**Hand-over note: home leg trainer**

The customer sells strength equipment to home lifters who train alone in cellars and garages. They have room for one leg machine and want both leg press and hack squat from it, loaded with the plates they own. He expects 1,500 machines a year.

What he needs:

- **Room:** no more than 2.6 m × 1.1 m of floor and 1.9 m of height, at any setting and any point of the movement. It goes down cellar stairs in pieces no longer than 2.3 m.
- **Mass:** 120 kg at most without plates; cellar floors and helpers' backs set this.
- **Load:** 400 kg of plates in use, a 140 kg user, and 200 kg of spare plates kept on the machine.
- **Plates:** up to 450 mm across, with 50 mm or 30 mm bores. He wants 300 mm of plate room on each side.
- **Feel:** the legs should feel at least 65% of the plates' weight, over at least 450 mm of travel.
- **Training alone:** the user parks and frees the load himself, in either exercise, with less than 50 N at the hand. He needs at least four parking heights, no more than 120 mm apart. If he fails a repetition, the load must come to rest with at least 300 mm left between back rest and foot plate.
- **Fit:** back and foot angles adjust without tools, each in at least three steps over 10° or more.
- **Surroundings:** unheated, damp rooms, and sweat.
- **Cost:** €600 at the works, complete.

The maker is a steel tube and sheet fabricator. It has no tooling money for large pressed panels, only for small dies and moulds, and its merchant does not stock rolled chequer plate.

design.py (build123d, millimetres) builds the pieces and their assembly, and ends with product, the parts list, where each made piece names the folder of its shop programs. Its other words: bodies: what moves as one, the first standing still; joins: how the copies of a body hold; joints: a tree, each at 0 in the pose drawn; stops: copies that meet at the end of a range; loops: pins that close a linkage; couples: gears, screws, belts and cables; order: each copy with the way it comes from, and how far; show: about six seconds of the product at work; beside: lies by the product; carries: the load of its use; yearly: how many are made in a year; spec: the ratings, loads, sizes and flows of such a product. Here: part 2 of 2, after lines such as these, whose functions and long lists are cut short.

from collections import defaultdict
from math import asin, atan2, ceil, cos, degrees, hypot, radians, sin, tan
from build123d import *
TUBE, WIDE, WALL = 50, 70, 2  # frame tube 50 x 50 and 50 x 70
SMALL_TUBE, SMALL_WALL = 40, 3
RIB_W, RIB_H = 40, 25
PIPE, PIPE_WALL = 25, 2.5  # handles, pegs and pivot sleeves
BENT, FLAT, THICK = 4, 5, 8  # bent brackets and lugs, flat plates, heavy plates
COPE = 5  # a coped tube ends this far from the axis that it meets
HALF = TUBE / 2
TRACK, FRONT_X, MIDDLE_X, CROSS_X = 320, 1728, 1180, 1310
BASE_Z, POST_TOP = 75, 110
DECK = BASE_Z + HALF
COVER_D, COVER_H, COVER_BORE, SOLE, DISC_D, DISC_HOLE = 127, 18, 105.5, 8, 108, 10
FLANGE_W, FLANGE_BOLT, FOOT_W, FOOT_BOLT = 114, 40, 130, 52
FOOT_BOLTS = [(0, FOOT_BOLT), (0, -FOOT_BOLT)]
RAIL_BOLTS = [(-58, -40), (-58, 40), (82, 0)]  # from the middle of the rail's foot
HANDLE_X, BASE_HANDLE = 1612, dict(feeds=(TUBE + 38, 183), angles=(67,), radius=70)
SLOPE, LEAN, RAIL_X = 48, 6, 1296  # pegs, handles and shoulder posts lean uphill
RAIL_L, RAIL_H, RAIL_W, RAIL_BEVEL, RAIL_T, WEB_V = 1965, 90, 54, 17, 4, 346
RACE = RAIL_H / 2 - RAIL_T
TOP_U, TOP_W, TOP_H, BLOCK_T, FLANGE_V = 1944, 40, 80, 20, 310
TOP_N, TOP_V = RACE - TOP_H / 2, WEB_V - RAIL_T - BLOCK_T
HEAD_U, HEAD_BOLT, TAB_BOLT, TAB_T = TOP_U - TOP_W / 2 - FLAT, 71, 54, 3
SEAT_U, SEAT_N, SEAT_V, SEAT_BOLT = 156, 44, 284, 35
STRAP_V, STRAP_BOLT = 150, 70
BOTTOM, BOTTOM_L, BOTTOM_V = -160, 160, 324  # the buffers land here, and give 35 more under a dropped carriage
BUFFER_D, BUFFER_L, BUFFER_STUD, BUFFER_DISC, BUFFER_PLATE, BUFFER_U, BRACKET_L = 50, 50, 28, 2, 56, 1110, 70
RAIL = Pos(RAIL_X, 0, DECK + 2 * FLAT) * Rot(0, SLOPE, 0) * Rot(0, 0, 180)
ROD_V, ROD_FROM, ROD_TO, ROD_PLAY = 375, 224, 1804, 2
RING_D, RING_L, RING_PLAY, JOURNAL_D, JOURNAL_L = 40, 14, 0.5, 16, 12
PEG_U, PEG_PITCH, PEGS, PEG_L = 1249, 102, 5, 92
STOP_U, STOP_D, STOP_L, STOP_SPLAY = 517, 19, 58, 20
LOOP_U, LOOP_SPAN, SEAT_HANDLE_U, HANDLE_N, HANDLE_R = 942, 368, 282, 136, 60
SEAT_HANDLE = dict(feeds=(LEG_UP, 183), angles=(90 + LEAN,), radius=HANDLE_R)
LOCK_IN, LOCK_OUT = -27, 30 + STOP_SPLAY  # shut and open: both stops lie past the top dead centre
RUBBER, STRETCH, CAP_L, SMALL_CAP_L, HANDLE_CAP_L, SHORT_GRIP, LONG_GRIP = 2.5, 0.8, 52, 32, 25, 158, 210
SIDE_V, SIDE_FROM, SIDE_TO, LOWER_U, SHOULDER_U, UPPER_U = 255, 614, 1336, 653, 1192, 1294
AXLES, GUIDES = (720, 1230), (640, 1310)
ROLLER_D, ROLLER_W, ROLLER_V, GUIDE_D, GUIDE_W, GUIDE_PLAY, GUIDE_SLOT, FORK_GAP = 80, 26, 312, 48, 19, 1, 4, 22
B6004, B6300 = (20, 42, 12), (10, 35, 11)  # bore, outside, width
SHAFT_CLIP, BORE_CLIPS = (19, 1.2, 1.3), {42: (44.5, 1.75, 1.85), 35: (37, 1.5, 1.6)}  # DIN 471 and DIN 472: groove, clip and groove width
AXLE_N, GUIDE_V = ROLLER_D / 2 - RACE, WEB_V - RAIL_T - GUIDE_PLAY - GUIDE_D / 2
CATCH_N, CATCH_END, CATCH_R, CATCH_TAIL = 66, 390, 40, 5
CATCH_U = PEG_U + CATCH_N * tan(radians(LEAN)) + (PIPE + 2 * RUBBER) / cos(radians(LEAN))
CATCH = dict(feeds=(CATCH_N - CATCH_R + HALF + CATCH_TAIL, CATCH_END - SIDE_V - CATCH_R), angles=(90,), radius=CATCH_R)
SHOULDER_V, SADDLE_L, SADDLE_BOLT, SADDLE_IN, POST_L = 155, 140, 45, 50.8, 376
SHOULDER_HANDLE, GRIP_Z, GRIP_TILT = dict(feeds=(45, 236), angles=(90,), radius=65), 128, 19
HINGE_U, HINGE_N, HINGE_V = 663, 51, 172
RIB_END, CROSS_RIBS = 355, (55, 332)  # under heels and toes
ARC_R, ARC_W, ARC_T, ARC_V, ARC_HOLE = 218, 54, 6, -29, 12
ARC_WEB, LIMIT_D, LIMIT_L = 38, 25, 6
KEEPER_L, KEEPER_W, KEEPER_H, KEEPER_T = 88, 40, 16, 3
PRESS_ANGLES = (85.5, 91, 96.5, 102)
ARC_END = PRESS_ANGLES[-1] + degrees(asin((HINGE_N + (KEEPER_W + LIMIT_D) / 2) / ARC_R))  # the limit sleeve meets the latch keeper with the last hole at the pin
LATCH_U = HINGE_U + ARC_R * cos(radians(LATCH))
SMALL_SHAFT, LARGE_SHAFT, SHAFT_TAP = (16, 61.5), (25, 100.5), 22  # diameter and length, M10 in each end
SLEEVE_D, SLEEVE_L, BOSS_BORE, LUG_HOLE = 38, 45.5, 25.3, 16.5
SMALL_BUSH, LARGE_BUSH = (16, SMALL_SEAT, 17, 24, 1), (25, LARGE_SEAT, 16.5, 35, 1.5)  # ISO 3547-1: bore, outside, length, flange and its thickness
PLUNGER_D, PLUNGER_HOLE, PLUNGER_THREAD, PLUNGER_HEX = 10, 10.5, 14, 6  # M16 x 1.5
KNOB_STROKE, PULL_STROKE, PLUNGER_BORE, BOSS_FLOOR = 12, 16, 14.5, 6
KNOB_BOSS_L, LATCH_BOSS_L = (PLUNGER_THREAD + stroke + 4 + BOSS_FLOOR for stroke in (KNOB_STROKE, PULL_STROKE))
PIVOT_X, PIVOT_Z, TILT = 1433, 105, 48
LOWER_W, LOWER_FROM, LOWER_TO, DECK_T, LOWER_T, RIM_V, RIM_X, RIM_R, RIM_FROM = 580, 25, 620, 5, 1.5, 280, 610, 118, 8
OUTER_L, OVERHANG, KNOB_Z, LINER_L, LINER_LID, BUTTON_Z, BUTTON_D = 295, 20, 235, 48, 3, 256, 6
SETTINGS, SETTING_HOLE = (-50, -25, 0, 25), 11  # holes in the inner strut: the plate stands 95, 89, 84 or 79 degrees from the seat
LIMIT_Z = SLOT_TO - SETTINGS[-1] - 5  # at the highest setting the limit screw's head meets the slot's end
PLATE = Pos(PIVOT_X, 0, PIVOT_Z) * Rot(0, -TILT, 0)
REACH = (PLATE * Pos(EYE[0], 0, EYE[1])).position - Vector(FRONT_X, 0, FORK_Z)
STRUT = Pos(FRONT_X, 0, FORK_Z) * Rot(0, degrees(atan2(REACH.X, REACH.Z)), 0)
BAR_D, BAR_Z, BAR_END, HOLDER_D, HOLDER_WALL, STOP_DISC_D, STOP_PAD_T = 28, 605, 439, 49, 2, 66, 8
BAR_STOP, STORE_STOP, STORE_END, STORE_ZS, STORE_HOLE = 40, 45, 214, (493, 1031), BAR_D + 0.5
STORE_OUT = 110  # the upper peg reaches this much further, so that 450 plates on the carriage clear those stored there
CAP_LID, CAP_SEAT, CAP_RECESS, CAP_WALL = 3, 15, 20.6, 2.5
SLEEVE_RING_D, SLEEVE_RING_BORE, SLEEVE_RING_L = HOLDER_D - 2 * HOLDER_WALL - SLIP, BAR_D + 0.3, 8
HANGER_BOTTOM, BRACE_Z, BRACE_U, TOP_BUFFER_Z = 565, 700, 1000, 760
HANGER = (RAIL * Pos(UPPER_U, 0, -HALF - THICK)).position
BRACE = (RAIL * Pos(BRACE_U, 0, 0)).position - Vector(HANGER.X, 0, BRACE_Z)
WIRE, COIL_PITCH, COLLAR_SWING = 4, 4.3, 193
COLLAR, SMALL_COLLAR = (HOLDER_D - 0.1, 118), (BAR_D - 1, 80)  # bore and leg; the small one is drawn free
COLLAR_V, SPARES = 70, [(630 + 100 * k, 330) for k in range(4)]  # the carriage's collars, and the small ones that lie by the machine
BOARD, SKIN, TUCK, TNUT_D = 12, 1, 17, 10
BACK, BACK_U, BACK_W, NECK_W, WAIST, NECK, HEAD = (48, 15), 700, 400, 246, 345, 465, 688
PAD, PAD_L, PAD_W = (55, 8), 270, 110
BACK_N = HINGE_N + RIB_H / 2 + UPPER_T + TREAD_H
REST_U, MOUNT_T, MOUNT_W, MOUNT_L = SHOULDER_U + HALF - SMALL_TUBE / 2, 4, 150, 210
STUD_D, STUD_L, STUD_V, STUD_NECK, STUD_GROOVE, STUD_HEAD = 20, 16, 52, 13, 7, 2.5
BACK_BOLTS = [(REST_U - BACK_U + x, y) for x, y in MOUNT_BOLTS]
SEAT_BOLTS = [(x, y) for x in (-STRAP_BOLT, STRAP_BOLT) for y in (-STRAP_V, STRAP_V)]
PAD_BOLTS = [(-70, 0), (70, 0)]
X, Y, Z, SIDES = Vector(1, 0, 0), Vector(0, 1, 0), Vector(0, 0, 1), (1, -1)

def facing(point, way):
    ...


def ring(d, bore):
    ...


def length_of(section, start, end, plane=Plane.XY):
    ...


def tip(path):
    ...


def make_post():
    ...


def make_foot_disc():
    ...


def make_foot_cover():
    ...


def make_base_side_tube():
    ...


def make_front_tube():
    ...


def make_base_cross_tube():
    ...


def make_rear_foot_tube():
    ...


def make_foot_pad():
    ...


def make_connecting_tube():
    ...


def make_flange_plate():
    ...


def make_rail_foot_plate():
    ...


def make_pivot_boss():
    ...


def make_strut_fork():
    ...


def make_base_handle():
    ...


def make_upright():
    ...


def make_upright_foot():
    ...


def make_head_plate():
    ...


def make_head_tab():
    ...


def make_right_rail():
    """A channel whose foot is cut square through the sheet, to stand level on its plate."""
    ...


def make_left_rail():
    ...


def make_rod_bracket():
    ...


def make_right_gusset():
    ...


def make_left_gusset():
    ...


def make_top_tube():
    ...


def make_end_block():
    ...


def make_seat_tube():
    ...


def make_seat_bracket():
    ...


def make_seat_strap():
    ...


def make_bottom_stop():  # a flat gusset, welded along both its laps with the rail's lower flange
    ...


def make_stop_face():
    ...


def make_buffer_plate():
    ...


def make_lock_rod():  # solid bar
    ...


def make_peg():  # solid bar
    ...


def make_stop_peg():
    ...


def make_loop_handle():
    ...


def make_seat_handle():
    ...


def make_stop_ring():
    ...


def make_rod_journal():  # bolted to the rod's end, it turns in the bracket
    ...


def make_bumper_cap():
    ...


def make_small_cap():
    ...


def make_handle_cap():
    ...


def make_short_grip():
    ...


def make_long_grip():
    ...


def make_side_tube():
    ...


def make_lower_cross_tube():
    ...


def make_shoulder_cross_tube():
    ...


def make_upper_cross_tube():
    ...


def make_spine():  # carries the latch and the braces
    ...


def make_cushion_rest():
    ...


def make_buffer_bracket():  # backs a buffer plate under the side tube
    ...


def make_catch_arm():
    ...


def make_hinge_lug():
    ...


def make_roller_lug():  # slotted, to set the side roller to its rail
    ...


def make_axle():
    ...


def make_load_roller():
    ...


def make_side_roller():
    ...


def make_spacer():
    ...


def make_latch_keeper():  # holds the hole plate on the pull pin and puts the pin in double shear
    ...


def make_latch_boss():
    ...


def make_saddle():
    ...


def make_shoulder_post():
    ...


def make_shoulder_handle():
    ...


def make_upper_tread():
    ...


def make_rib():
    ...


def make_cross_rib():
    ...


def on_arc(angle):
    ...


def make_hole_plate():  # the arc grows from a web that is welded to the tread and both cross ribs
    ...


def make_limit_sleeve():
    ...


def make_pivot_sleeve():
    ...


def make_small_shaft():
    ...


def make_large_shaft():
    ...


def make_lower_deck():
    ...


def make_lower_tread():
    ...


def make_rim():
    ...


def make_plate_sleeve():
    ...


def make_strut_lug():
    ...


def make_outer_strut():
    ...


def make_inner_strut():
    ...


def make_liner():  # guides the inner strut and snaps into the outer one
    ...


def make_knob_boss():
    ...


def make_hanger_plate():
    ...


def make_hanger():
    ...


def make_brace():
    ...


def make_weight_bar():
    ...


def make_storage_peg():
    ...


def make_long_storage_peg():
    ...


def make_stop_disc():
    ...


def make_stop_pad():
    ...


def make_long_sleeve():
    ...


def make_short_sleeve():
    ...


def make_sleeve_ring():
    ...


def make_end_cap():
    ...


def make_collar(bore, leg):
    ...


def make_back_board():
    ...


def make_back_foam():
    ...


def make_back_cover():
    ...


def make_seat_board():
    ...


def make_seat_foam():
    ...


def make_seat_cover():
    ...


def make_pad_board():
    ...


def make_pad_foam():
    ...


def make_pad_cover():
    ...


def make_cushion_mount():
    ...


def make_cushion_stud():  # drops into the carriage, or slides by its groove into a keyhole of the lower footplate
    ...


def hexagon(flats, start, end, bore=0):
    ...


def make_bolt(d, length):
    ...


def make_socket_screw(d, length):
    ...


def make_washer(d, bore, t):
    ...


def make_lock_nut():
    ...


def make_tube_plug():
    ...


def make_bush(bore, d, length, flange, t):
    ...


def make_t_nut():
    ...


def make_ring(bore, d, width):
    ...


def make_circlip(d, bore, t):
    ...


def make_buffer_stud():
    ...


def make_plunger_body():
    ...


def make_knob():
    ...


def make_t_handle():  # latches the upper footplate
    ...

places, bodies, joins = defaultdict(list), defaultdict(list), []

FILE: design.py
class Unit:
    """Pieces that are put together aside, in order, in one frame of reference."""

    def __init__(self, name, frame=Location(), body="frame"):
        self.name, self.frame, self.body, self.steps = name, frame, body, []

    def way(self, way):
        return (Location((0, 0, 0), self.frame.orientation) * Pos(way)).position

    def put(self, piece, at, way=None, travel=60, body=None, step=True, **held):
        """The copy comes in from way, or along its own z; held gives its joins, as weld=[copies]."""
        places[piece].append(self.frame * at)
        copy = f"{piece}-{len(places[piece])}"
        bodies[body or self.body].append(copy)
        joins.extend([copy, other, how] for how, others in held.items() for other in others)
        if step:
            self.steps.append({"put": [copy], "from": self.way(way or Plane(at).z_dir), "travel": travel})
        else:
            self.steps[-1]["put"].append(copy)
        return copy

    def take(self, unit, *path, **more):
        self.steps += [{"group": unit.name, "steps": unit.steps}, {"put": ["@" + unit.name], "path": [self.way(move) for move in path], **more}]

    def screw(self, at, length=20, d=10, washer=None, body=None):
        name, t = washer or {10: ("Washer M10", 2), 8: ("Washer M8", 1.6)}[d]
        self.put(name, at, travel=10, body=body)
        self.put(f"Bolt M{d}x{length}", at * Pos(0, 0, t), travel=length + 2, body=body)

    def bolt(self, point, way, grip, through=None):
        """A through bolt with two washers and a lock nut; through is the way in to a nut that lies in a recess."""
        at, length = facing(point, way), 5 * ceil((grip + 17) / 5)
        self.screw(at, length)
        for piece, z in (("Washer M10", 0), ("Lock nut", 2)):
            travel = length - grip - z - 1
            copy = self.put(piece, at * Pos(0, 0, -grip - z) * Rot(180, 0, 0), travel=travel)
            if through:
                self.steps[-1] = {"put": [copy], "path": [self.way(-way * travel), self.way(through)]}

    def nut_plate(self, piece, at, spots, tube):
        """A plate that gets weld nuts underneath and is then welded on a tube."""
        pad = Unit(f"{piece.lower()} on {tube}", self.frame * at)
        sheet = pad.put(piece, Location(), weld=[tube])
        for x, y in spots:
            pad.put("Weld nut M10", facing((x, y, 0), -Z), weld=[sheet])
        self.take(pad, Z * 60)

    def buffer(self, seat):
        copy = self.put("Buffer", seat * Pos(0, 0, THICK), travel=BUFFER_STUD + 2)
        self.put("Buffer stud", seat * Pos(0, 0, THICK), step=False)
        return copy

    def plug(self, point, way, tube, across=X):
        self.put("Tube plug", Location(Plane(point, across, way)), travel=20, press=[tube])  # grips by its ribs, drawn smooth

    def grip(self, kind, end, handle):
        self.put(kind, end * Pos(0, 0, RUBBER - HANDLE_CAP_L), travel=240, press=[handle])
        self.put("Handle cap", end, travel=30, press=[handle])

    def bushes(self, kind, centre, length, sleeve):
        for s in SIDES:
            self.put(kind, facing(Vector(centre) + Y * s * length / 2, Y * s), travel=20, press=[sleeve])  # sold oversize for its H7 seat and drawn as fitted

    def pivot(self, centre, body):
        self.put("Small shaft", facing(centre, Y), travel=65, body=body)
        for s in SIDES:
            self.screw(facing(Vector(centre) + Y * s * SMALL_SHAFT[1] / 2, Y * s), body=body)

    def legs(self, spots):
        """Welds a post and its disc at each (x, side, tubes), and adds the plug and cover that finish them after coating."""
        posts = [self.put("Post", Pos(x, s * TRACK, SOLE + BENT), travel=110, weld=tubes) for x, s, tubes in spots]
        discs = [self.put("Foot disc", Pos(x, s * TRACK, SOLE), -Z, weld=[post]) for (x, s, _), post in zip(spots, posts)]
        for (x, s, _), post, disc in zip(spots, posts, discs):
            self.plug((x, s * TRACK, POST_TOP), Z, post)
            self.put("Foot cover", Pos(x, s * TRACK, 0), -Z, press=[disc])


def base_frame():
    unit, handles = Unit("base frame"), []
    cross = unit.put("Base cross tube", Pos(CROSS_X, 0, BASE_Z))
    sides = {s: unit.put("Base side tube", Pos(MIDDLE_X, s * TRACK, BASE_Z), weld=[cross]) for s in SIDES}
    for s, tube in sides.items():
        unit.nut_plate("Rail foot plate", Pos(RAIL_X, s * TRACK, DECK), RAIL_BOLTS[2:], tube)
        unit.put("Pivot boss", facing((PIVOT_X, s * TRACK, PIVOT_Z), Y), Z, weld=[tube])
        at = Location(Plane((HANDLE_X, s * TRACK, DECK - TUBE), Z, -Y))
        handles.append((at * tip(BASE_HANDLE), unit.put("Base handle", at, Z, weld=[tube])))
    front = unit.put("Front tube", Pos(FRONT_X, 0, BASE_Z))
    unit.put("Strut fork", Pos(FRONT_X, 0, DECK) * Rot(0, 0, 90), weld=[front])
    unit.legs([(x, s, [sides[s], front] if x == FRONT_X else [sides[s]]) for x in (FRONT_X, MIDDLE_X) for s in SIDES])
    for end, handle in handles:
        unit.grip("Short grip", end, handle)
    return unit


def rear_foot():
    unit = Unit("rear foot")
    tube = unit.put("Rear foot tube", Pos(0, 0, BASE_Z))
    unit.nut_plate("Foot pad", Pos(0, 0, DECK), FOOT_BOLTS, tube)
    unit.legs([(0, s, [tube]) for s in SIDES])
    return unit


def flange(x, s):
    return Location(Plane((x, 0, BASE_Z), Z, X * s))


def connector():
    unit = Unit("connector")
    tube = unit.put("Connecting tube", Pos(0, 0, BASE_Z))
    unit.put("Flange plate", flange(HALF + FLAT, -1), weld=[tube])
    unit.put("Flange plate", flange(CROSS_X - HALF - FLAT, 1), weld=[tube])
    return unit


def upright():
    unit = Unit("upright")
    tube = unit.put("Upright", Location())
    unit.put("Upright foot", Pos(0, 0, BASE_Z), -Z, weld=[tube])
    head = unit.put("Head plate", RAIL * Location(Plane((HEAD_U, 0, TOP_N), Z, X)), weld=[tube])
    unit.put("Head tab", RAIL * Pos(TOP_U, 0, TOP_N - TOP_H / 2 - TAB_T), weld=[head])
    return unit


def rail(s, hand):
    unit = Unit(hand.lower() + " rail", RAIL)
    channel = unit.put(hand + " rail", Pos(0, s * WEB_V, 0))
    unit.put("Rail foot plate", RAIL.inverse() * Pos(RAIL_X, -s * TRACK, DECK + FLAT), -X, weld=[channel])
    brackets = [unit.put("Rod bracket", Location(Plane((u, s * WEB_V, 0), -Z * s, X)), Y * s, weld=[channel]) for u in (ROD_FROM - THICK, ROD_TO + ROD_PLAY)]
    unit.put(hand + " gusset", Pos(ROD_FROM - THICK - 28, s * WEB_V, -24) * Rot(0, 0, 90), Y * s, weld=[channel, brackets[0]])
    u = BUFFER_U + BOTTOM - THICK
    stop = unit.put("Bottom stop", Location(Plane((u, 0, -(RAIL_H + THICK) / 2), X, Z * s)), -Z, weld=[channel])
    unit.put("Stop face", Location(Plane((u, s * SIDE_V, -TUBE - BENT), Y, X)), weld=[stop])
    return unit


def top_tube():
    unit = Unit("top tube", RAIL * Pos(TOP_U, 0, TOP_N))
    tube = unit.put("Top tube", Location())
    for s in SIDES:
        unit.put("Weld nut M10", facing((0, s * FLANGE_V, TOP_H / 2 - WALL), -Z), Y * s, weld=[tube])
        unit.put("End block", Location(Plane((0, s * TOP_V, 0), X, Y * s)), weld=[tube])
    return unit


def seat_member():
    unit = Unit("seat member", RAIL * Pos(SEAT_U, 0, 0))
    tube = unit.put("Seat tube", Pos(0, 0, SEAT_N - THICK - HALF))
    for s in SIDES:
        unit.put("Seat bracket", Pos(0, s * SEAT_V, -RACE) * Rot(0, 0, 90 * s), Y * s, weld=[tube])
        unit.put("Seat strap", Pos(0, s * STRAP_V, SEAT_N - THICK), weld=[tube])
    return unit


def lock(s, name):
    unit = Unit(name, RAIL * Pos(0, s * ROD_V, 0), name)
    rod = unit.put("Lock rod", Pos((ROD_FROM + ROD_TO) / 2) * Rot(0, 90, 0))
    roots = [Pos(PEG_U + k * PEG_PITCH) * Rot(0, LEAN, 0) for k in range(PEGS)]
    pegs = [unit.put("Peg", root, weld=[rod]) for root in roots]
    under = Pos(STOP_U) * Rot(s * STOP_SPLAY, 0, 0) * Rot(0, 180 + LEAN, 0)
    stop = unit.put("Stop peg", under, weld=[rod])
    loop, seat = (Pos(u) * Rot(0, LEAN, 0) * Location(Plane((0, 0, COPE), Z, -Y)) for u in (LOOP_U, SEAT_HANDLE_U))
    unit.put("Loop handle", loop, Z, weld=[rod])
    handle = unit.put("Seat handle", seat, Z, weld=[rod])
    caps = [unit.put("Bumper cap", root * Pos(0, 0, PEG_L), press=[peg]) for root, peg in zip(roots, pegs)]
    small = unit.put("Small cap", under * Pos(0, 0, STOP_L), press=[stop])
    unit.grip("Short grip", seat * tip(SEAT_HANDLE), handle)
    for u, k in RINGS:
        unit.put("Stop ring", Location(Plane((u, 0, 0), Z * k, X * k)), travel=20)
        unit.put("Screw M6x10", facing((u, 0, k * (PIPE / 2 + 10)), Z * k), travel=15)
    return unit, caps, small

def carriage():
    unit = Unit("carriage", RAIL, "carriage")
    spine = unit.put("Spine", Pos(LOWER_U))
    keeper = unit.put("Latch keeper", KEEPER_AT, weld=[spine])
    unit.put("Latch boss", LATCH_AT, weld=[keeper])
    lower = unit.put("Lower cross tube", Pos(LOWER_U), weld=[spine])
    shoulder = unit.put("Shoulder cross tube", Pos(SHOULDER_U), weld=[spine])
    unit.put("Cushion rest", Pos(REST_U, 0, HALF + SMALL_TUBE / 2), weld=[shoulder])
    sides = {s: unit.put("Side tube", Pos(SIDE_FROM, s * SIDE_V), Y * s, weld=[lower, shoulder]) for s in SIDES}
    upper = unit.put("Upper cross tube", Pos(UPPER_U), weld=sides.values())
    arms, axles, seats, caps, buffers = {}, {}, {}, {}, {}
    for s, tube in sides.items():
        at = Location(Plane((CATCH_U, s * SIDE_V, -HALF - CATCH_TAIL), Z, -X * s))
        arms[s] = at, unit.put("Catch arm", at, Z, travel=110, weld=[tube])
        u = BUFFER_U + BUFFER_L + THICK
        bracket = unit.put("Buffer bracket", Pos(u, s * SIDE_V, -TUBE), -Z, weld=[tube])
        seats[s] = Location(Plane((u, s * SIDE_V, -HALF - BUFFER_PLATE / 2), Z, -X))
        unit.put("Buffer plate", seats[s], -Z, weld=[bracket, tube])
        for k in SIDES:
            unit.put("Hinge lug", Pos(HINGE_U, s * HINGE_V + k * LUG_V, HINGE_N) * Rot(90, 0, 0), Z, weld=[lower])
            for u in GUIDES:
                unit.put("Roller lug", Pos(u, s * GUIDE_V, k * (FORK_GAP + BENT) / 2) * Rot(0, 0, 90 - 90 * s), Y * s, weld=[tube])
        for u in AXLES:
            axles[s, u] = unit.put("Axle", facing((u, s * (ROLLER_V - B6004[2] / 2), AXLE_N), Y * s), travel=80, weld=[tube])
    for s, tube in sides.items():
        at, arm = arms[s]
        caps[s], buffers[s] = unit.put("Bumper cap", at * tip(CATCH), press=[arm]), unit.buffer(seats[s])
        unit.plug((SIDE_FROM, s * SIDE_V, 0), -X, tube, Y)
        unit.plug((SIDE_TO, s * SIDE_V, 0), X, tube, Y)
    for k, ((s, u), axle) in enumerate(axles.items(), 1):
        at = facing((u, s * ROLLER_V, AXLE_N), Y * s)
        unit.take(bearing_wheel(f"load roller {k}", RAIL * at, "Load roller", "6004", B6004), Y * s * 40)
        unit.put("Shaft circlip", at * Pos(0, 0, B6004[2] / 2), travel=15, snap=[axle])
    for k, (s, u) in enumerate(((s, u) for s in SIDES for u in GUIDES), 1):
        wheel = bearing_wheel(f"side roller {k}", RAIL * Pos(u, s * GUIDE_V), "Side roller", "6300", B6300)
        for way in (Z, -Z):
            wheel.put("Spacer", facing(way * B6300[2] / 2, way), travel=10, body="carriage")
        unit.take(wheel, Y * s * 60)
        unit.bolt((u, s * GUIDE_V, FORK_GAP / 2 + BENT), Z, FORK_GAP + 2 * BENT)
    unit.put("Rubber stop", Pos(HINGE_U + CROSS_RIBS[1], 0, HALF) * Rot(180, 0, 0), Z, glue=[spine])
    unit.take(upper_footplate(), Z * 400, turn={"at": HINGE_AT, "axis": Y, "angle": 120})
    for s in SIDES:
        unit.pivot((HINGE_U, s * HINGE_V, HINGE_N), "carriage")
    limit = ARC_AT * Pos(on_arc(ARC_END) + Z * ARC_T)
    unit.put("Limit sleeve", limit, travel=20, body="upper footplate")
    unit.put("Screw M6x12", limit * Pos(0, 0, LIMIT_L), travel=25, body="upper footplate")
    unit.put("Pull pin body", LATCH_AT, travel=65)
    unit.put("Pull pin", LATCH_AT, body="pull pin", step=False)
    return unit, caps, buffers


def bearing_wheel(name, frame, piece, bearing, sizes):
    unit, seat = Unit(name, frame, name), Pos(0, 0, -sizes[2] / 2)
    wheel = unit.put(piece, Location())
    unit.put(f"Outer ring {bearing}", seat, travel=25, press=[wheel])
    unit.put(f"Inner ring {bearing}", seat, body="carriage", step=False)
    unit.put(f"Bore circlip {sizes[1]}", seat.inverse(), travel=15, snap=[wheel])
    return unit

def upper_footplate():
    unit = Unit("upper footplate", RAIL * Pos(HINGE_U, 0, HINGE_N), "upper footplate")
    first = unit.put("Cross rib", Pos(CROSS_RIBS[0]))
    ribs = [unit.put("Rib", Pos(0, s * HINGE_V), weld=[first]) for s in SIDES]
    second = unit.put("Cross rib", Pos(CROSS_RIBS[1]), weld=ribs)
    sleeves = [unit.put("Pivot sleeve", facing(Y * s * HINGE_V, Y), -X, weld=[rib]) for s, rib in zip(SIDES, ribs)]
    tread = unit.put("Upper tread", Pos(0, 0, RIB_H / 2), weld=[first, second, *ribs])
    unit.put("Hole plate", Pos(0, ARC_V) * Rot(90, 0, 0), -Z, weld=[first, second, tread])
    for s, sleeve in zip(SIDES, sleeves):
        unit.bushes("Small bush", Y * s * HINGE_V, TUBE, sleeve)
    return unit


def lower_footplate():
    unit = Unit("lower footplate", PLATE, "lower footplate")
    rim = unit.put("Rim", Pos(RIM_FROM, -RIM_V))
    sleeves = [unit.put("Plate sleeve", facing(Y * s * SLEEVE_V, Y), -X, weld=[rim]) for s in SIDES]
    deck = unit.put("Lower deck", Pos(0, 0, RIB_W / 2), weld=[rim])
    for s in SIDES:
        unit.put("Strut lug", Pos(0, s * LUG_V) * Rot(90, 0, 0), -Z, weld=[rim, deck])
    unit.put("Lower tread", Pos(0, 0, RIB_W / 2 + DECK_T), glue=[deck])
    for s, sleeve in zip(SIDES, sleeves):
        unit.bushes("Large bush", Y * s * SLEEVE_V, SLEEVE_L, sleeve)
    return unit


def strut():
    unit, inner = Unit("strut", STRUT, "strut"), Unit("inner strut", STRUT, "inner strut")
    tube = unit.put("Outer strut", Location())
    unit.put("Knob boss", KNOB_AT, weld=[tube])
    slider, limit = inner.put("Inner strut", Location()), facing((SMALL_TUBE / 2, 0, LIMIT_Z), X)
    inner.put("Weld nut M6", facing((SMALL_TUBE / 2 - SMALL_WALL, 0, LIMIT_Z), -X), -Z, weld=[slider])
    for part, z, host in ((unit, 0, tube), (inner, REACH.length, slider)):
        part.bushes("Small bush", Z * z, TUBE, part.put("Pivot sleeve", facing(Z * z, Y), weld=[host]))
    unit.put("Liner", Pos(0, 0, OUTER_L), snap=[tube])
    unit.take(inner, Z * 260)
    unit.put("Screw M6x10", limit, travel=25, body="inner strut")
    unit.put("Knob body", KNOB_AT, travel=50)
    unit.put("Knob", KNOB_AT, body="knob", step=False)
    return unit


def cushion(name, kind, frame, body, bolts):
    unit = Unit(name, frame, body)
    wood = unit.put(kind + " board", Location())
    for x, y in bolts:
        unit.put("T nut", Pos(x, y, BOARD), travel=15, press=[wood])  # driven in by its prongs
    unit.put(kind + " foam", Location(), glue=[wood])
    unit.put(kind + " cover", Location(), travel=70, glue=[wood])
    return unit


def shoulder(s, name):
    unit = Unit(name, RAIL * Pos(SHOULDER_U, s * SHOULDER_V), "carriage")
    saddle = unit.put("Saddle", Location())
    root = Pos(0, 0, HALF + BENT) * Rot(0, LEAN, 0)
    post = unit.put("Shoulder post", root, weld=[saddle])
    at = root * Pos(0, s * HALF, GRIP_Z) * Rot(0, GRIP_TILT, 0) * Location(Plane((0, 0, 0), Y * s, X * s))
    handle = unit.put("Shoulder handle", at, Y * s, weld=[post])
    unit.put("Tube plug", root * Pos(0, 0, POST_L), travel=20, press=[post])
    unit.grip("Long grip", at * tip(SHOULDER_HANDLE), handle)
    pad = root * Location(Plane((-HALF, 0, POST_L - PAD_L / 2), Z, -X))
    unit.take(cushion(name + " pad", "Pad", unit.frame * pad, "carriage", PAD_BOLTS), -X * 60)
    for x, y in PAD_BOLTS:
        unit.screw(pad * facing((x, y, -TUBE), -Z), 65, 8)
    return unit


def sleeve(unit, kind, start, length, name):
    """An adapter sleeve that rides on a bar by its two rings, kept on by a cap and a screw."""
    part, floor = Unit(name, unit.frame * start, unit.body), start * Pos(0, 0, length + CAP_LID - CAP_SEAT)
    tube = part.put(kind, Location())
    part.put("Sleeve ring", Location(), -Z, weld=[tube])
    part.put("Sleeve ring", Pos(0, 0, length - CAP_SEAT - SLEEVE_RING_L - 1), weld=[tube])
    unit.take(part, Plane(start).z_dir * length)
    unit.put("End cap", start * Pos(0, 0, length), travel=30)
    unit.put("Washer M10", floor, travel=20)
    unit.put("Screw M10x20", floor * Pos(0, 0, 2), travel=35)
    return tube


def weight_holder():
    unit = Unit("weight holder", Pos(HANGER.X), "carriage")
    tube = unit.put("Hanger", Pos(0, 0, HANGER.Z))
    unit.put("Hanger plate", Pos(-HANGER.X) * RAIL * Pos(UPPER_U, 0, -HALF - THICK), weld=[tube])
    bar = unit.put("Weight bar", facing(Z * BAR_Z, Y), travel=460, weld=[tube])
    seat = Location(Plane((-HALF, 0, TOP_BUFFER_Z), Z, -X))
    unit.put("Buffer plate", seat, weld=[tube])
    for s in SIDES:
        unit.put("Stop disc", facing((0, s * BAR_STOP, BAR_Z), Y * s), travel=400, weld=[bar])
    unit.plug((0, 0, HANGER_BOTTOM), -Z, tube)
    buffer = unit.buffer(seat)
    for s in SIDES:
        at = facing((0, s * (BAR_STOP + BENT), BAR_Z), Y * s)
        unit.put("Stop pad", at, travel=400, press=[bar])
        tube = sleeve(unit, "Long sleeve", at * Pos(0, 0, STOP_PAD_T), BAR_END - BAR_STOP - BENT - STOP_PAD_T, f"long sleeve {s}")
        unit.put("Collar", Location(Plane((0, s * COLLAR_V, BAR_Z), NORMAL, Y * s)), travel=400, clamp=[tube])
    return unit, buffer


def storage_peg(z, kind, out):
    unit = Unit(f"storage peg {z}", Location(Plane((0, 0, z), Z, -X)))
    bar = unit.put(kind, Pos(0, 0, (out + STORE_END - CAP_SEAT - HALF + WALL) / 2))
    unit.put("Stop disc", Pos(0, 0, out + STORE_STOP), travel=170, weld=[bar])
    tube = sleeve(unit, "Short sleeve", Pos(0, 0, out + STORE_STOP + BENT), STORE_END - STORE_STOP - BENT, f"short sleeve {z}")
    unit.put("Collar", Pos(0, 0, out + STORE_END - 16) * Rot(0, 0, COLLAR_SWING), Z, clamp=[tube])
    return unit


LUG_V = (SMALL_SHAFT[1] - BENT) / 2
SLEEVE_V = TRACK - LARGE_SHAFT[1] / 2
RINGS = [(ROD_FROM + RING_L / 2, -1), (ROD_TO + ROD_PLAY - RING_PLAY - RING_L / 2, 1)]  # the lower bears the parked load, the upper takes up the end play
HINGE_AT = (RAIL * Pos(HINGE_U, 0, HINGE_N)).position
ARC_AT = Pos(HINGE_U, ARC_V, HINGE_N) * Rot(90, 0, 0)
KEEPER_AT = Location(Plane((LATCH_U, -HALF, 0), X, -Y))
LATCH_AT = KEEPER_AT * Pos(0, 0, KEEPER_H + LATCH_BOSS_L)
KNOB_AT = facing((0, HALF + KNOB_BOSS_L, KNOB_Z), Y)
UPHILL, NORMAL = Plane(RAIL).x_dir, Plane(RAIL).z_dir
LIFT = 20  # the room between the back cushion and the shoulder pads
HANDS = {1: "Right", -1: "Left"}

# The main frame: rails, carriage, cross members and locks
main = Unit("main frame", RAIL)
sled, catches, buffers = carriage()
main.take(seat_member(), Z * 100)
for s, hand in HANDS.items():
    main.take(rail(s, hand), Y * s * 80)
    for k in SIDES:
        main.bolt((SEAT_U + k * SEAT_BOLT, s * FLANGE_V, -RAIL_H / 2), -Z, RAIL_T + BENT, X * 200)
main.take(sled, X * 1500)
main.take(top_tube(), X * 60)
peg_caps, stop_caps = {}, {}
for s, hand in HANDS.items():
    main.screw(facing((TOP_U, s * FLANGE_V, RAIL_H / 2), Z))
    main.screw(facing((TOP_U, s * WEB_V, TOP_N), Y * s))
    rod, peg_caps[s], stop_caps[s] = lock(s, hand.lower() + " lock")
    main.take(rod, Y * s * 80)
    for u, k in ((ROD_FROM, -1), (ROD_TO, 1)):
        end = facing((u, s * ROD_V, 0), X * k)
        main.put("Rod journal", end, travel=15, body=rod.body)
        main.screw(end * Pos(0, 0, JOURNAL_L), 30, body=rod.body)

# On site
site = Unit("machine")
site.take(base_frame(), Z * 300)
site.take(connector(), -X * 60)
site.put("Flange plate", flange(CROSS_X + HALF, 1))
site.take(rear_foot(), -X * 60)
site.take(upright(), Z * 100)
for s in SIDES:
    site.bolt((CROSS_X + HALF + FLAT, s * FLANGE_BOLT, BASE_Z), X, TUBE + 2 * FLAT)
    site.bolt((HALF + FLAT, s * FLANGE_BOLT, BASE_Z), X, TUBE + FLAT + BENT)
    site.screw(Pos(0, s * FOOT_BOLT, DECK + FLAT + BENT))
site.take(main, Z * 1600)
for s in SIDES:
    *ears, toe = ((RAIL_X + x, s * TRACK + y, DECK + 2 * FLAT) for x, y in RAIL_BOLTS)
    for ear in ears:
        site.bolt(ear, Z, 2 * FLAT)
    site.screw(Pos(toe))
    site.bolt((RAIL * Pos(TOP_U + TOP_W / 2, s * HEAD_BOLT, TOP_N)).position, UPHILL, TOP_W + FLAT)
    site.bolt((RAIL * Pos(TOP_U, s * TAB_BOLT, RACE)).position, NORMAL, TOP_H + TAB_T)
site.take(lower_footplate(), Z * 400)
for s in SIDES:
    middle = Vector(PIVOT_X, s * (TRACK + HALF - LARGE_SHAFT[1] / 2), PIVOT_Z)
    site.put("Large shaft", facing(middle, Y * s), travel=105)
    for k in SIDES:
        site.screw(facing(middle + Y * k * LARGE_SHAFT[1] / 2, Y * k), washer=("Large washer", 3))
site.take(strut(), Plane(STRUT).x_dir * 150)
site.pivot(STRUT.position, "frame")
site.pivot(STRUT.position + REACH, "lower footplate")
site.frame, site.body = RAIL, "carriage"
for s, hand in HANDS.items():
    site.take(shoulder(s, hand.lower() + " shoulder"), Z * 100)
    for k in SIDES:
        site.bolt((SHOULDER_U - SADDLE_IN / 2 - BENT, s * SHOULDER_V + k * SADDLE_BOLT, 0), -X, SADDLE_IN + 2 * BENT, Z * -80)
holder, top_buffer = weight_holder()
site.take(holder, -Z * 100)
site.put("Flange plate", Pos(UPPER_U, 0, HALF))  # spreads the hanging load over the tube's wall
for s in SIDES:
    site.bolt((UPPER_U, s * FLANGE_BOLT, HALF + FLAT), Z, TUBE + FLAT + THICK)
site.take(cushion("seat", "Seat", RAIL * Pos(SEAT_U, 0, SEAT_N), "frame", SEAT_BOLTS), Z * 80)
for x, y in SEAT_BOLTS:
    site.screw(facing((SEAT_U + x, y, SEAT_N - THICK), -Z), 20, 8, body="frame")
back = cushion("back cushion", "Back", RAIL * Pos(BACK_U, 0, BACK_N), "back cushion", BACK_BOLTS)
mount = Unit("cushion mount", RAIL * Pos(REST_U, 0, BACK_N), back.body)
sheet = mount.put("Cushion mount", Pos(0, 0, -MOUNT_T))
for s in SIDES:
    mount.put("Cushion stud", Pos(0, s * STUD_V), weld=[sheet])
back.take(mount, -Z * 60)
for x, y in BACK_BOLTS:
    back.screw(facing((x, y, -MOUNT_T), -Z), 16, 8)
site.take(back, Z * LIFT, -X * 400, Z * 300)
site.frame, knee = Location(), Vector(HANGER.X, 0, BRACE_Z)
for s in SIDES:
    site.put("Brace", Location(Plane(knee + Y * s * HALF, BRACE, Y * s)), travel=12)
for point in (knee, knee + BRACE):
    site.bolt(point - Y * (HALF + BENT), -Y, TUBE + 2 * BENT)
for z, kind, out in zip(STORE_ZS, ("Storage peg", "Long storage peg"), (0, STORE_OUT)):
    site.take(storage_peg(z, kind, out), -X * 60)
    site.screw(facing((HALF, 0, z), X), body="frame")
spares = [site.put("Small collar", Pos(x, y, 2 * COIL_PITCH + WIRE / 2) * Rot(0, 0, 90) * Rot(180, 0, 0), Z, body="frame") for x, y in SPARES]

TOP = (HANGER.X - TUBE - THICK - BUFFER_L) / cos(radians(SLOPE))
BOLTS = [(10, 20), (10, 25), (10, 30), (10, 50), (10, 65), (10, 75), (10, 80), (10, 100), (8, 16), (8, 20), (8, 65)]


def copies(name, piece):
    return [place * piece for place in places[name]]


if __name__ == "__main__":
    assembly = Compound(children=[
        *copies("Post", make_post()),  # Post
        *copies("Foot disc", make_foot_disc()),  # Foot disc
        *copies("Foot cover", make_foot_cover()),  # Foot cover
        *copies("Base side tube", make_base_side_tube()),  # Base side tube
        *copies("Front tube", make_front_tube()),  # Front tube
        *copies("Base cross tube", make_base_cross_tube()),  # Base cross tube
        *copies("Rear foot tube", make_rear_foot_tube()),  # Rear foot tube
        *copies("Foot pad", make_foot_pad()),  # Foot pad
        *copies("Connecting tube", make_connecting_tube()),  # Connecting tube
        *copies("Flange plate", make_flange_plate()),  # Flange plate
        *copies("Rail foot plate", make_rail_foot_plate()),  # Rail foot plate
        *copies("Pivot boss", make_pivot_boss()),  # Pivot boss
        *copies("Strut fork", make_strut_fork()),  # Strut fork
        *copies("Base handle", make_base_handle()),  # Base handle
        *copies("Upright", make_upright()),  # Upright
        *copies("Upright foot", make_upright_foot()),  # Upright foot
        *copies("Head plate", make_head_plate()),  # Head plate
        *copies("Head tab", make_head_tab()),  # Head tab
        *copies("Right rail", make_right_rail()),  # Right rail
        *copies("Left rail", make_left_rail()),  # Left rail
        *copies("Rod bracket", make_rod_bracket()),  # Rod bracket
        *copies("Right gusset", make_right_gusset()),  # Right gusset
        *copies("Left gusset", make_left_gusset()),  # Left gusset
        *copies("Top tube", make_top_tube()),  # Top tube
        *copies("End block", make_end_block()),  # End block
        *copies("Seat tube", make_seat_tube()),  # Seat tube
        *copies("Seat bracket", make_seat_bracket()),  # Seat bracket
        *copies("Seat strap", make_seat_strap()),  # Seat strap
        *copies("Bottom stop", make_bottom_stop()),  # Bottom stop
        *copies("Stop face", make_stop_face()),  # Stop face
        *copies("Buffer plate", make_buffer_plate()),  # Buffer plate
        *copies("Buffer bracket", make_buffer_bracket()),  # Buffer bracket
        *copies("Lock rod", make_lock_rod()),  # Lock rod
        *copies("Peg", make_peg()),  # Peg
        *copies("Stop peg", make_stop_peg()),  # Stop peg
        *copies("Loop handle", make_loop_handle()),  # Loop handle
        *copies("Seat handle", make_seat_handle()),  # Seat handle
        *copies("Stop ring", make_stop_ring()),  # Stop ring
        *copies("Rod journal", make_rod_journal()),  # Rod journal
        *copies("Bumper cap", make_bumper_cap()),  # Bumper cap
        *copies("Small cap", make_small_cap()),  # Small cap
        *copies("Handle cap", make_handle_cap()),  # Handle cap
        *copies("Short grip", make_short_grip()),  # Short grip
        *copies("Long grip", make_long_grip()),  # Long grip
        *copies("Side tube", make_side_tube()),  # Side tube
        *copies("Lower cross tube", make_lower_cross_tube()),  # Lower cross tube
        *copies("Shoulder cross tube", make_shoulder_cross_tube()),  # Shoulder cross tube
        *copies("Upper cross tube", make_upper_cross_tube()),  # Upper cross tube
        *copies("Spine", make_spine()),  # Spine
        *copies("Cushion rest", make_cushion_rest()),  # Cushion rest
        *copies("Catch arm", make_catch_arm()),  # Catch arm

        *copies("Hinge lug", make_hinge_lug()),  # Hinge lug
        *copies("Roller lug", make_roller_lug()),  # Roller lug
        *copies("Axle", make_axle()),  # Axle
        *copies("Load roller", make_load_roller()),  # Load roller
        *copies("Side roller", make_side_roller()),  # Side roller
        *copies("Spacer", make_spacer()),  # Spacer
        *copies("Latch keeper", make_latch_keeper()),  # Latch keeper
        *copies("Latch boss", make_latch_boss()),  # Latch boss
        *copies("Saddle", make_saddle()),  # Saddle
        *copies("Shoulder post", make_shoulder_post()),  # Shoulder post
        *copies("Shoulder handle", make_shoulder_handle()),  # Shoulder handle
        *copies("Upper tread", make_upper_tread()),  # Upper tread
        *copies("Rib", make_rib()),  # Rib
        *copies("Cross rib", make_cross_rib()),  # Cross rib
        *copies("Hole plate", make_hole_plate()),  # Hole plate
        *copies("Pivot sleeve", make_pivot_sleeve()),  # Pivot sleeve
        *copies("Small shaft", make_small_shaft()),  # Small shaft
        *copies("Large shaft", make_large_shaft()),  # Large shaft
        *copies("Lower deck", make_lower_deck()),  # Lower deck
        *copies("Lower tread", make_lower_tread()),  # Lower tread
        *copies("Rim", make_rim()),  # Rim
        *copies("Plate sleeve", make_plate_sleeve()),  # Plate sleeve
        *copies("Strut lug", make_strut_lug()),  # Strut lug
        *copies("Outer strut", make_outer_strut()),  # Outer strut
        *copies("Inner strut", make_inner_strut()),  # Inner strut
        *copies("Liner", make_liner()),  # Liner
        *copies("Limit sleeve", make_limit_sleeve()),  # Limit sleeve
        *copies("Knob boss", make_knob_boss()),  # Knob boss
        *copies("Hanger plate", make_hanger_plate()),  # Hanger plate
        *copies("Hanger", make_hanger()),  # Hanger
        *copies("Brace", make_brace()),  # Brace
        *copies("Weight bar", make_weight_bar()),  # Weight bar
        *copies("Storage peg", make_storage_peg()),  # Storage peg
        *copies("Long storage peg", make_long_storage_peg()),  # Long storage peg
        *copies("Stop disc", make_stop_disc()),  # Stop disc
        *copies("Stop pad", make_stop_pad()),  # Stop pad
        *copies("Long sleeve", make_long_sleeve()),  # Long sleeve
        *copies("Short sleeve", make_short_sleeve()),  # Short sleeve
        *copies("Sleeve ring", make_sleeve_ring()),  # Sleeve ring
        *copies("End cap", make_end_cap()),  # End cap
        *copies("Collar", make_collar(*COLLAR)),  # Collar
        *copies("Small collar", make_collar(*SMALL_COLLAR)),  # Small collar
        *copies("Back board", make_back_board()),  # Back board
        *copies("Back foam", make_back_foam()),  # Back foam
        *copies("Back cover", make_back_cover()),  # Back cover
        *copies("Seat board", make_seat_board()),  # Seat board
        *copies("Seat foam", make_seat_foam()),  # Seat foam
        *copies("Seat cover", make_seat_cover()),  # Seat cover
        *copies("Pad board", make_pad_board()),  # Pad board
        *copies("Pad foam", make_pad_foam()),  # Pad foam
        *copies("Pad cover", make_pad_cover()),  # Pad cover
        *copies("Cushion mount", make_cushion_mount()),  # Cushion mount

        *copies("Cushion stud", make_cushion_stud()),  # Cushion stud
        *copies("Bolt M10x20", make_bolt(10, 20)),  # Bolt M10x20
        *copies("Bolt M10x25", make_bolt(10, 25)),  # Bolt M10x25
        *copies("Bolt M10x30", make_bolt(10, 30)),  # Bolt M10x30
        *copies("Bolt M10x50", make_bolt(10, 50)),  # Bolt M10x50
        *copies("Bolt M10x65", make_bolt(10, 65)),  # Bolt M10x65
        *copies("Bolt M10x75", make_bolt(10, 75)),  # Bolt M10x75
        *copies("Bolt M10x80", make_bolt(10, 80)),  # Bolt M10x80
        *copies("Bolt M10x100", make_bolt(10, 100)),  # Bolt M10x100
        *copies("Bolt M8x16", make_bolt(8, 16)),  # Bolt M8x16
        *copies("Bolt M8x20", make_bolt(8, 20)),  # Bolt M8x20
        *copies("Bolt M8x65", make_bolt(8, 65)),  # Bolt M8x65
        *copies("Screw M10x20", make_socket_screw(10, 20)),  # Screw M10x20
        *copies("Screw M6x10", make_socket_screw(6, 10)),  # Screw M6x10
        *copies("Screw M6x12", make_socket_screw(6, 12)),  # Screw M6x12
        *copies("Washer M10", make_washer(20, 10.5, 2)),  # Washer M10
        *copies("Washer M8", make_washer(16, 8.4, 1.6)),  # Washer M8
        *copies("Large washer", make_washer(SLEEVE_D, 10.5, 3)),  # Large washer
        *copies("Lock nut", make_lock_nut()),  # Lock nut
        *copies("Weld nut M10", hexagon(17, 0, 8, 10)),  # Weld nut M10
        *copies("Weld nut M6", hexagon(11, 0, 5, 6)),  # Weld nut M6
        *copies("Tube plug", make_tube_plug()),  # Tube plug
        *copies("Small bush", make_bush(*SMALL_BUSH)),  # Small bush
        *copies("Large bush", make_bush(*LARGE_BUSH)),  # Large bush
        *copies("T nut", make_t_nut()),  # T nut
        *copies("Inner ring 6004", make_ring(B6004[0], 27, B6004[2])),  # Inner ring 6004
        *copies("Outer ring 6004", make_ring(27.6, *B6004[1:])),  # Outer ring 6004
        *copies("Inner ring 6300", make_ring(B6300[0], 18, B6300[2])),  # Inner ring 6300
        *copies("Outer ring 6300", make_ring(18.6, *B6300[1:])),  # Outer ring 6300
        *copies("Shaft circlip", make_circlip(23, *SHAFT_CLIP[:2])),  # Shaft circlip
        *copies("Bore circlip 42", make_circlip(BORE_CLIPS[42][0], 37, BORE_CLIPS[42][1])),  # Bore circlip 42
        *copies("Bore circlip 35", make_circlip(BORE_CLIPS[35][0], 30, BORE_CLIPS[35][1])),  # Bore circlip 35
        *copies("Rubber stop", length_of(ring(30, 0), HALF + RIB_H / 2 - HINGE_N, 0)),  # Rubber stop
        *copies("Buffer", length_of(ring(BUFFER_D, 0), BUFFER_DISC, BUFFER_L)),  # Buffer
        *copies("Buffer stud", make_buffer_stud()),  # Buffer stud
        *copies("Knob body", make_plunger_body()),  # Knob body
        *copies("Knob", make_knob()),  # Knob
        *copies("Pull pin body", make_plunger_body()),  # Pull pin body
        *copies("Pull pin", make_t_handle()),  # Pull pin
    ])

FRAME, ZINC, BLACK = "light grey paint", "zinc steel", "black plastic"
MADE = [
    ("mild steel S235", FRAME, "Post, Foot disc, Base side tube, Base cross tube, Rear foot tube, Foot pad, Connecting tube, Flange plate, Rail foot plate, Pivot boss, Strut fork, "
     "Upright, Upright foot, Head plate, Head tab, Rod bracket, Right gusset, Left gusset, Top tube, End block, Seat tube, Seat bracket, Seat strap, Bottom stop, Buffer plate, Buffer bracket, "
     "Loop handle, Seat handle, Stop peg, Side tube, Lower cross tube, Shoulder cross tube, Upper cross tube, Spine, Cushion rest, Hinge lug, Roller lug, Latch keeper, Latch boss, "
     "Saddle, Rib, Cross rib, Pivot sleeve, Rim, Plate sleeve, Strut lug, Outer strut, Knob boss, Hanger plate, Hanger, Brace, Stop disc, Cushion mount, Cushion stud"),
    ("structural steel S355", FRAME, "Right rail, Left rail, Front tube, Base handle, Stop face, Lock rod, Peg, Catch arm, Axle, Shoulder post, Shoulder handle, Hole plate, Lower deck, Inner strut, "
     "Upper tread, Weight bar, Storage peg, Long storage peg"),
    ("free-cutting steel 11SMnPb30", ZINC, "Stop ring, Rod journal, Spacer, Limit sleeve, Small shaft, Large shaft"),
    ("mild steel S235", "chrome", "Long sleeve, Short sleeve, Sleeve ring"),
    ("aluminium 5052-H32", "aluminium", "Lower tread"),
    ("PA6", BLACK, "Load roller, Side roller, End cap"),
    ("rubber", "black rubber", "Foot cover, Short grip, Long grip, Stop pad"),
    ("plywood", "plywood", "Back board, Seat board, Pad board"),
    ("foam", "grey foam", "Back foam, Seat foam, Pad foam"),
    ("leather", "dark grey leather", "Back cover, Seat cover, Pad cover"),  # vinyl leathercloth
]
PLUNGER_THREADS = [{"male": True, "d": 16, "pitch": 1.5, "from": [0, 0, 0], "to": [0, 0, -PLUNGER_THREAD]}]
KNOB, PULL_PIN = "spring index plunger M16 x 1.5, pin 10, star knob", "spring index plunger M16 x 1.5, pin 10, T-handle"
BUFFER = f"rubber buffer {BUFFER_D} x {BUFFER_L}, 60 Shore A, stud M10 x {BUFFER_STUD}"
pieces = {name: {"folder": name.lower().replace(" ", "_"), "material": material, "finish": finish} for material, finish, names in MADE for name in names.split(", ")}
PATCH = " with locking patch"  # on the sizes that are used without a lock nut
pieces |= {f"Bolt M{d}x{length}": {"bought": f"ISO4017 M{d}x{length}" + PATCH * (d == 8 or length in (20, 30))} for d, length in BOLTS}
pieces |= {f"Screw {size}": {"bought": f"ISO4762 {size}" + PATCH} for size in ("M10x20", "M6x10", "M6x12")}
pieces |= {f"{side} ring 6004": {"bought": "BEARING 6004"} for side in ("Inner", "Outer")}
pieces |= {f"{side} ring 6300": {"bought": "ball bearing 6300, 10 x 35 x 11", "material": "bearing steel 100Cr6", "finish": "steel"} for side in ("Inner", "Outer")}
pieces |= {
    "Washer M10": {"bought": "ISO7089 M10"}, "Washer M8": {"bought": "ISO7089 M8"}, "Lock nut": {"bought": "ISO7040 M10"},
    "Large washer": {"bought": "washer 10.5 x 38 x 3", "material": "mild steel S235", "finish": ZINC},
    **{f"Weld nut M{d}": {"bought": f"DIN 929 weld nut M{d}", "material": "mild steel S235", "finish": "steel", "threads": [{"male": False, "d": d, "pitch": pitch, "from": [0, 0, 0], "to": [0, 0, h]}]}
       for d, pitch, h in ((10, 1.5, 8), (6, 1, 5))},
    "T nut": {"bought": "pronged T-nut M8", "material": "mild steel S235", "finish": ZINC, "threads": [{"male": False, "d": 8, "pitch": 1.25, "from": [0, 0, 1.5], "to": [0, 0, -11]}]},
    "Shaft circlip": {"bought": "DIN 471 circlip 20", "material": "spring steel", "finish": "blackened steel", "flexible": True},
    **{f"Bore circlip {d}": {"bought": f"DIN 472 circlip {d}", "material": "spring steel", "finish": "blackened steel", "flexible": True} for d in BORE_CLIPS},
    "Small bush": {"bought": "ISO 3547 flanged bronze bush 16 x 18 x 17", "material": "phosphor bronze", "finish": "bronze"},
    "Large bush": {"bought": "ISO 3547 flanged bronze bush 25 x 28 x 16.5", "material": "phosphor bronze", "finish": "bronze"},
    "Tube plug": {"bought": "ribbed tube plug 50 x 50", "material": "LDPE", "finish": BLACK},
    "Rubber stop": {"bought": "self-adhesive rubber buffer 30 x 13.5", "material": "rubber", "finish": "black rubber"},
    "Buffer": {"bought": BUFFER, "material": "rubber NR", "finish": "black rubber"},
    "Buffer stud": {"bought": BUFFER, "material": "mild steel S235", "finish": ZINC, "threads": [{"male": True, "d": 10, "pitch": 1.5, "from": [0, 0, 0], "to": [0, 0, -BUFFER_STUD]}]},
    **{name: {"bought": f"push-on rubber cap {d} x {length}", "material": "rubber", "finish": "black rubber"}
       for name, d, length in (("Bumper cap", PIPE, CAP_L), ("Small cap", STOP_D, SMALL_CAP_L), ("Handle cap", PIPE, HANDLE_CAP_L))},
    **{name: {"bought": f"spring collar for {d} mm barbells", "material": "spring steel", "finish": ZINC, "flexible": True} for name, d in (("Collar", 50), ("Small collar", BAR_D))},
    "Liner": {"bought": "telescopic tube bush 50 x 50 to 40 x 40", "material": "HDPE", "finish": BLACK},
    "Knob body": {"bought": KNOB, "material": "steel C45", "finish": ZINC, "threads": PLUNGER_THREADS},
    "Knob": {"bought": KNOB, "material": "steel C45", "finish": BLACK, "grams": 90},  # hardened pin, plastic knob
    "Pull pin body": {"bought": PULL_PIN, "material": "steel C45", "finish": ZINC, "threads": PLUNGER_THREADS},
    "Pull pin": {"bought": PULL_PIN, "material": "steel C45", "finish": BLACK, "grams": 110},  # hardened pin, plastic grip
}


def joint(name, kind, on, at, axis, **more):
    return {"name": name, "type": kind, "on": on, "moves": name, "at": at, "axis": axis, **more}


RATED, STORED, USER = 4000, 1000, 1400  # newtons: 400 kg on the carriage, 100 kg on a storage peg, a user of 140 kg
PUSH, SQUAT = 3300, 4300  # along the rails: the rated carriage alone, and with the user
OPEN = {"right lock": LOCK_OUT, "left lock": LOCK_OUT}
product = {
    "name": "2-in-1 leg press and hack squat machine",
    "yearly": 1500,
    "pieces": pieces,
    "bodies": {"frame": bodies["frame"], **bodies},
    "joins": joins,  # MIG welds, ground flush on the cushion studs; the beads are not drawn
    "joints": [
        # The pegs hold the carriage only where it is parked; in between the user holds it
        joint("carriage", "slide", "frame", (RAIL * Pos(HINGE_U)).position, UPHILL, range=[BOTTOM, TOP], after=OPEN, holds_by=[catches[1], peg_caps[1][0]]),
        # A lock turns once the carriage is lifted off any peg; its own weight holds it on either stop, and the parked load anywhere under the catch arm
        *(joint(hand.lower() + " lock", "hinge", "frame", (RAIL * Pos(ROD_FROM, s * ROD_V)).position, -UPHILL * s, range=[LOCK_IN, LOCK_OUT], after={"carriage": 25}, holds_by=[catches[s], peg_caps[s][0]]) for s, hand in HANDS.items()),
        *(joint(f"{kind.lower()} {k}", "hinge", "carriage", at.position, Plane(at).z_dir) for kind in ("Load roller", "Side roller") for k, at in enumerate(places[kind], 1)),
        # The back cushion lifts off its studs, draws out downhill from under the shoulder pads and moves to the lower footplate; only the lift is given
        joint("back cushion", "slide", "carriage", (RAIL * Pos(REST_U, 0, BACK_N)).position, NORMAL, range=[0, LIFT], loose=True),
        joint("pull pin", "slide", "carriage", (RAIL * LATCH_AT).position, Y, range=[0, PULL_STROKE], holds_by=["Pull pin-1", "Pull pin body-1"]),
        # The upper footplate is raised only with the back cushion taken away
        joint("upper footplate", "hinge", "carriage", HINGE_AT, Y, range=[0, PRESS_ANGLES[-1]], after={"pull pin": PULL_STROKE}, holds_by=["Pull pin-1", "Hole plate-1"]),
        joint("lower footplate", "hinge", "frame", PLATE.position, -Y),
        joint("strut", "hinge", "frame", STRUT.position, Y),
        joint("inner strut", "slide", "strut", STRUT.position, REACH.normalized(), range=[SETTINGS[0], SETTINGS[-1]], after={"knob": KNOB_STROKE}, holds_by=["Knob-1", "Inner strut-1"]),
        joint("knob", "slide", "strut", (STRUT * KNOB_AT).position, Y, range=[0, KNOB_STROKE], holds_by=["Knob-1", "Knob body-1"]),
    ],
    "loops": [{"between": ["inner strut", "lower footplate"], "at": STRUT.position + REACH, "axis": Y}],
    # Load rollers run on whichever flange the load presses them to, and side rollers turn only while they touch a web
    "couples": [{"follows": f"load roller {k}", "drive": "carriage", "between": [f"Load roller-{k}", "Right rail-1" if k < 3 else "Left rail-1"], "friction": True} for k in range(1, 5)],
    "stops": [
        *({"joint": "carriage", "at": BOTTOM, "between": [buffers[s], f"Stop face-{k}"]} for k, s in enumerate(HANDS, 1)),
        {"joint": "carriage", "at": TOP, "between": [top_buffer, "Upright-1"]},
        *({"joint": hand.lower() + " lock", "at": at, "between": [cap, hand + " rail-1"]} for s, hand in HANDS.items() for at, cap in ((LOCK_IN, peg_caps[s][1]), (LOCK_OUT, stop_caps[s]))),
        {"joint": "upper footplate", "at": 0, "between": ["Cross rib-2", "Rubber stop-1"]},
        {"joint": "upper footplate", "at": PRESS_ANGLES[-1], "between": ["Limit sleeve-1", "Latch keeper-1"]},
        {"joint": "inner strut", "at": SETTINGS[0], "between": ["Inner strut-1", "Pivot sleeve-3"]},
        {"joint": "inner strut", "at": SETTINGS[-1], "between": ["Screw M6x10-5", "Outer strut-1"]},
    ],
    "order": site.steps,
    "show": [
        {"move": {"carriage": 25}, "seconds": 0.5},
        {"move": OPEN, "seconds": 0.6},
        {"move": {"carriage": -150}, "seconds": 1},
        {"move": {"carriage": 330}, "seconds": 1.6},
        {"move": {"carriage": 25}, "seconds": 1.1},
        {"move": {"right lock": LOCK_IN, "left lock": LOCK_IN}, "seconds": 0.6},
        {"move": {"carriage": 0}, "seconds": 0.4},
    ],
    "beside": spares,
    "carries": [{"on": ["Long sleeve-1", "Long sleeve-2"], "newtons": RATED}, {"on": ["Short sleeve-1", "Short sleeve-2"], "newtons": 2 * STORED},
                {"on": ["Seat cover-1"], "newtons": USER}, {"on": ["Lower tread-1"], "newtons": SQUAT, "way": -Plane(PLATE).z_dir},
                {"on": ["Upper tread-1"], "newtons": PUSH, "way": -NORMAL}],
    "spec": {"loads": [*({"on": f"Long sleeve-{k}", "newtons": RATED / 2} for k in (1, 2)), {"on": "Seat cover-1", "newtons": USER},
                       *({"on": f"Pad cover-{k}", "newtons": PUSH / 2, "way": UPHILL} for k in (1, 2))]},
}
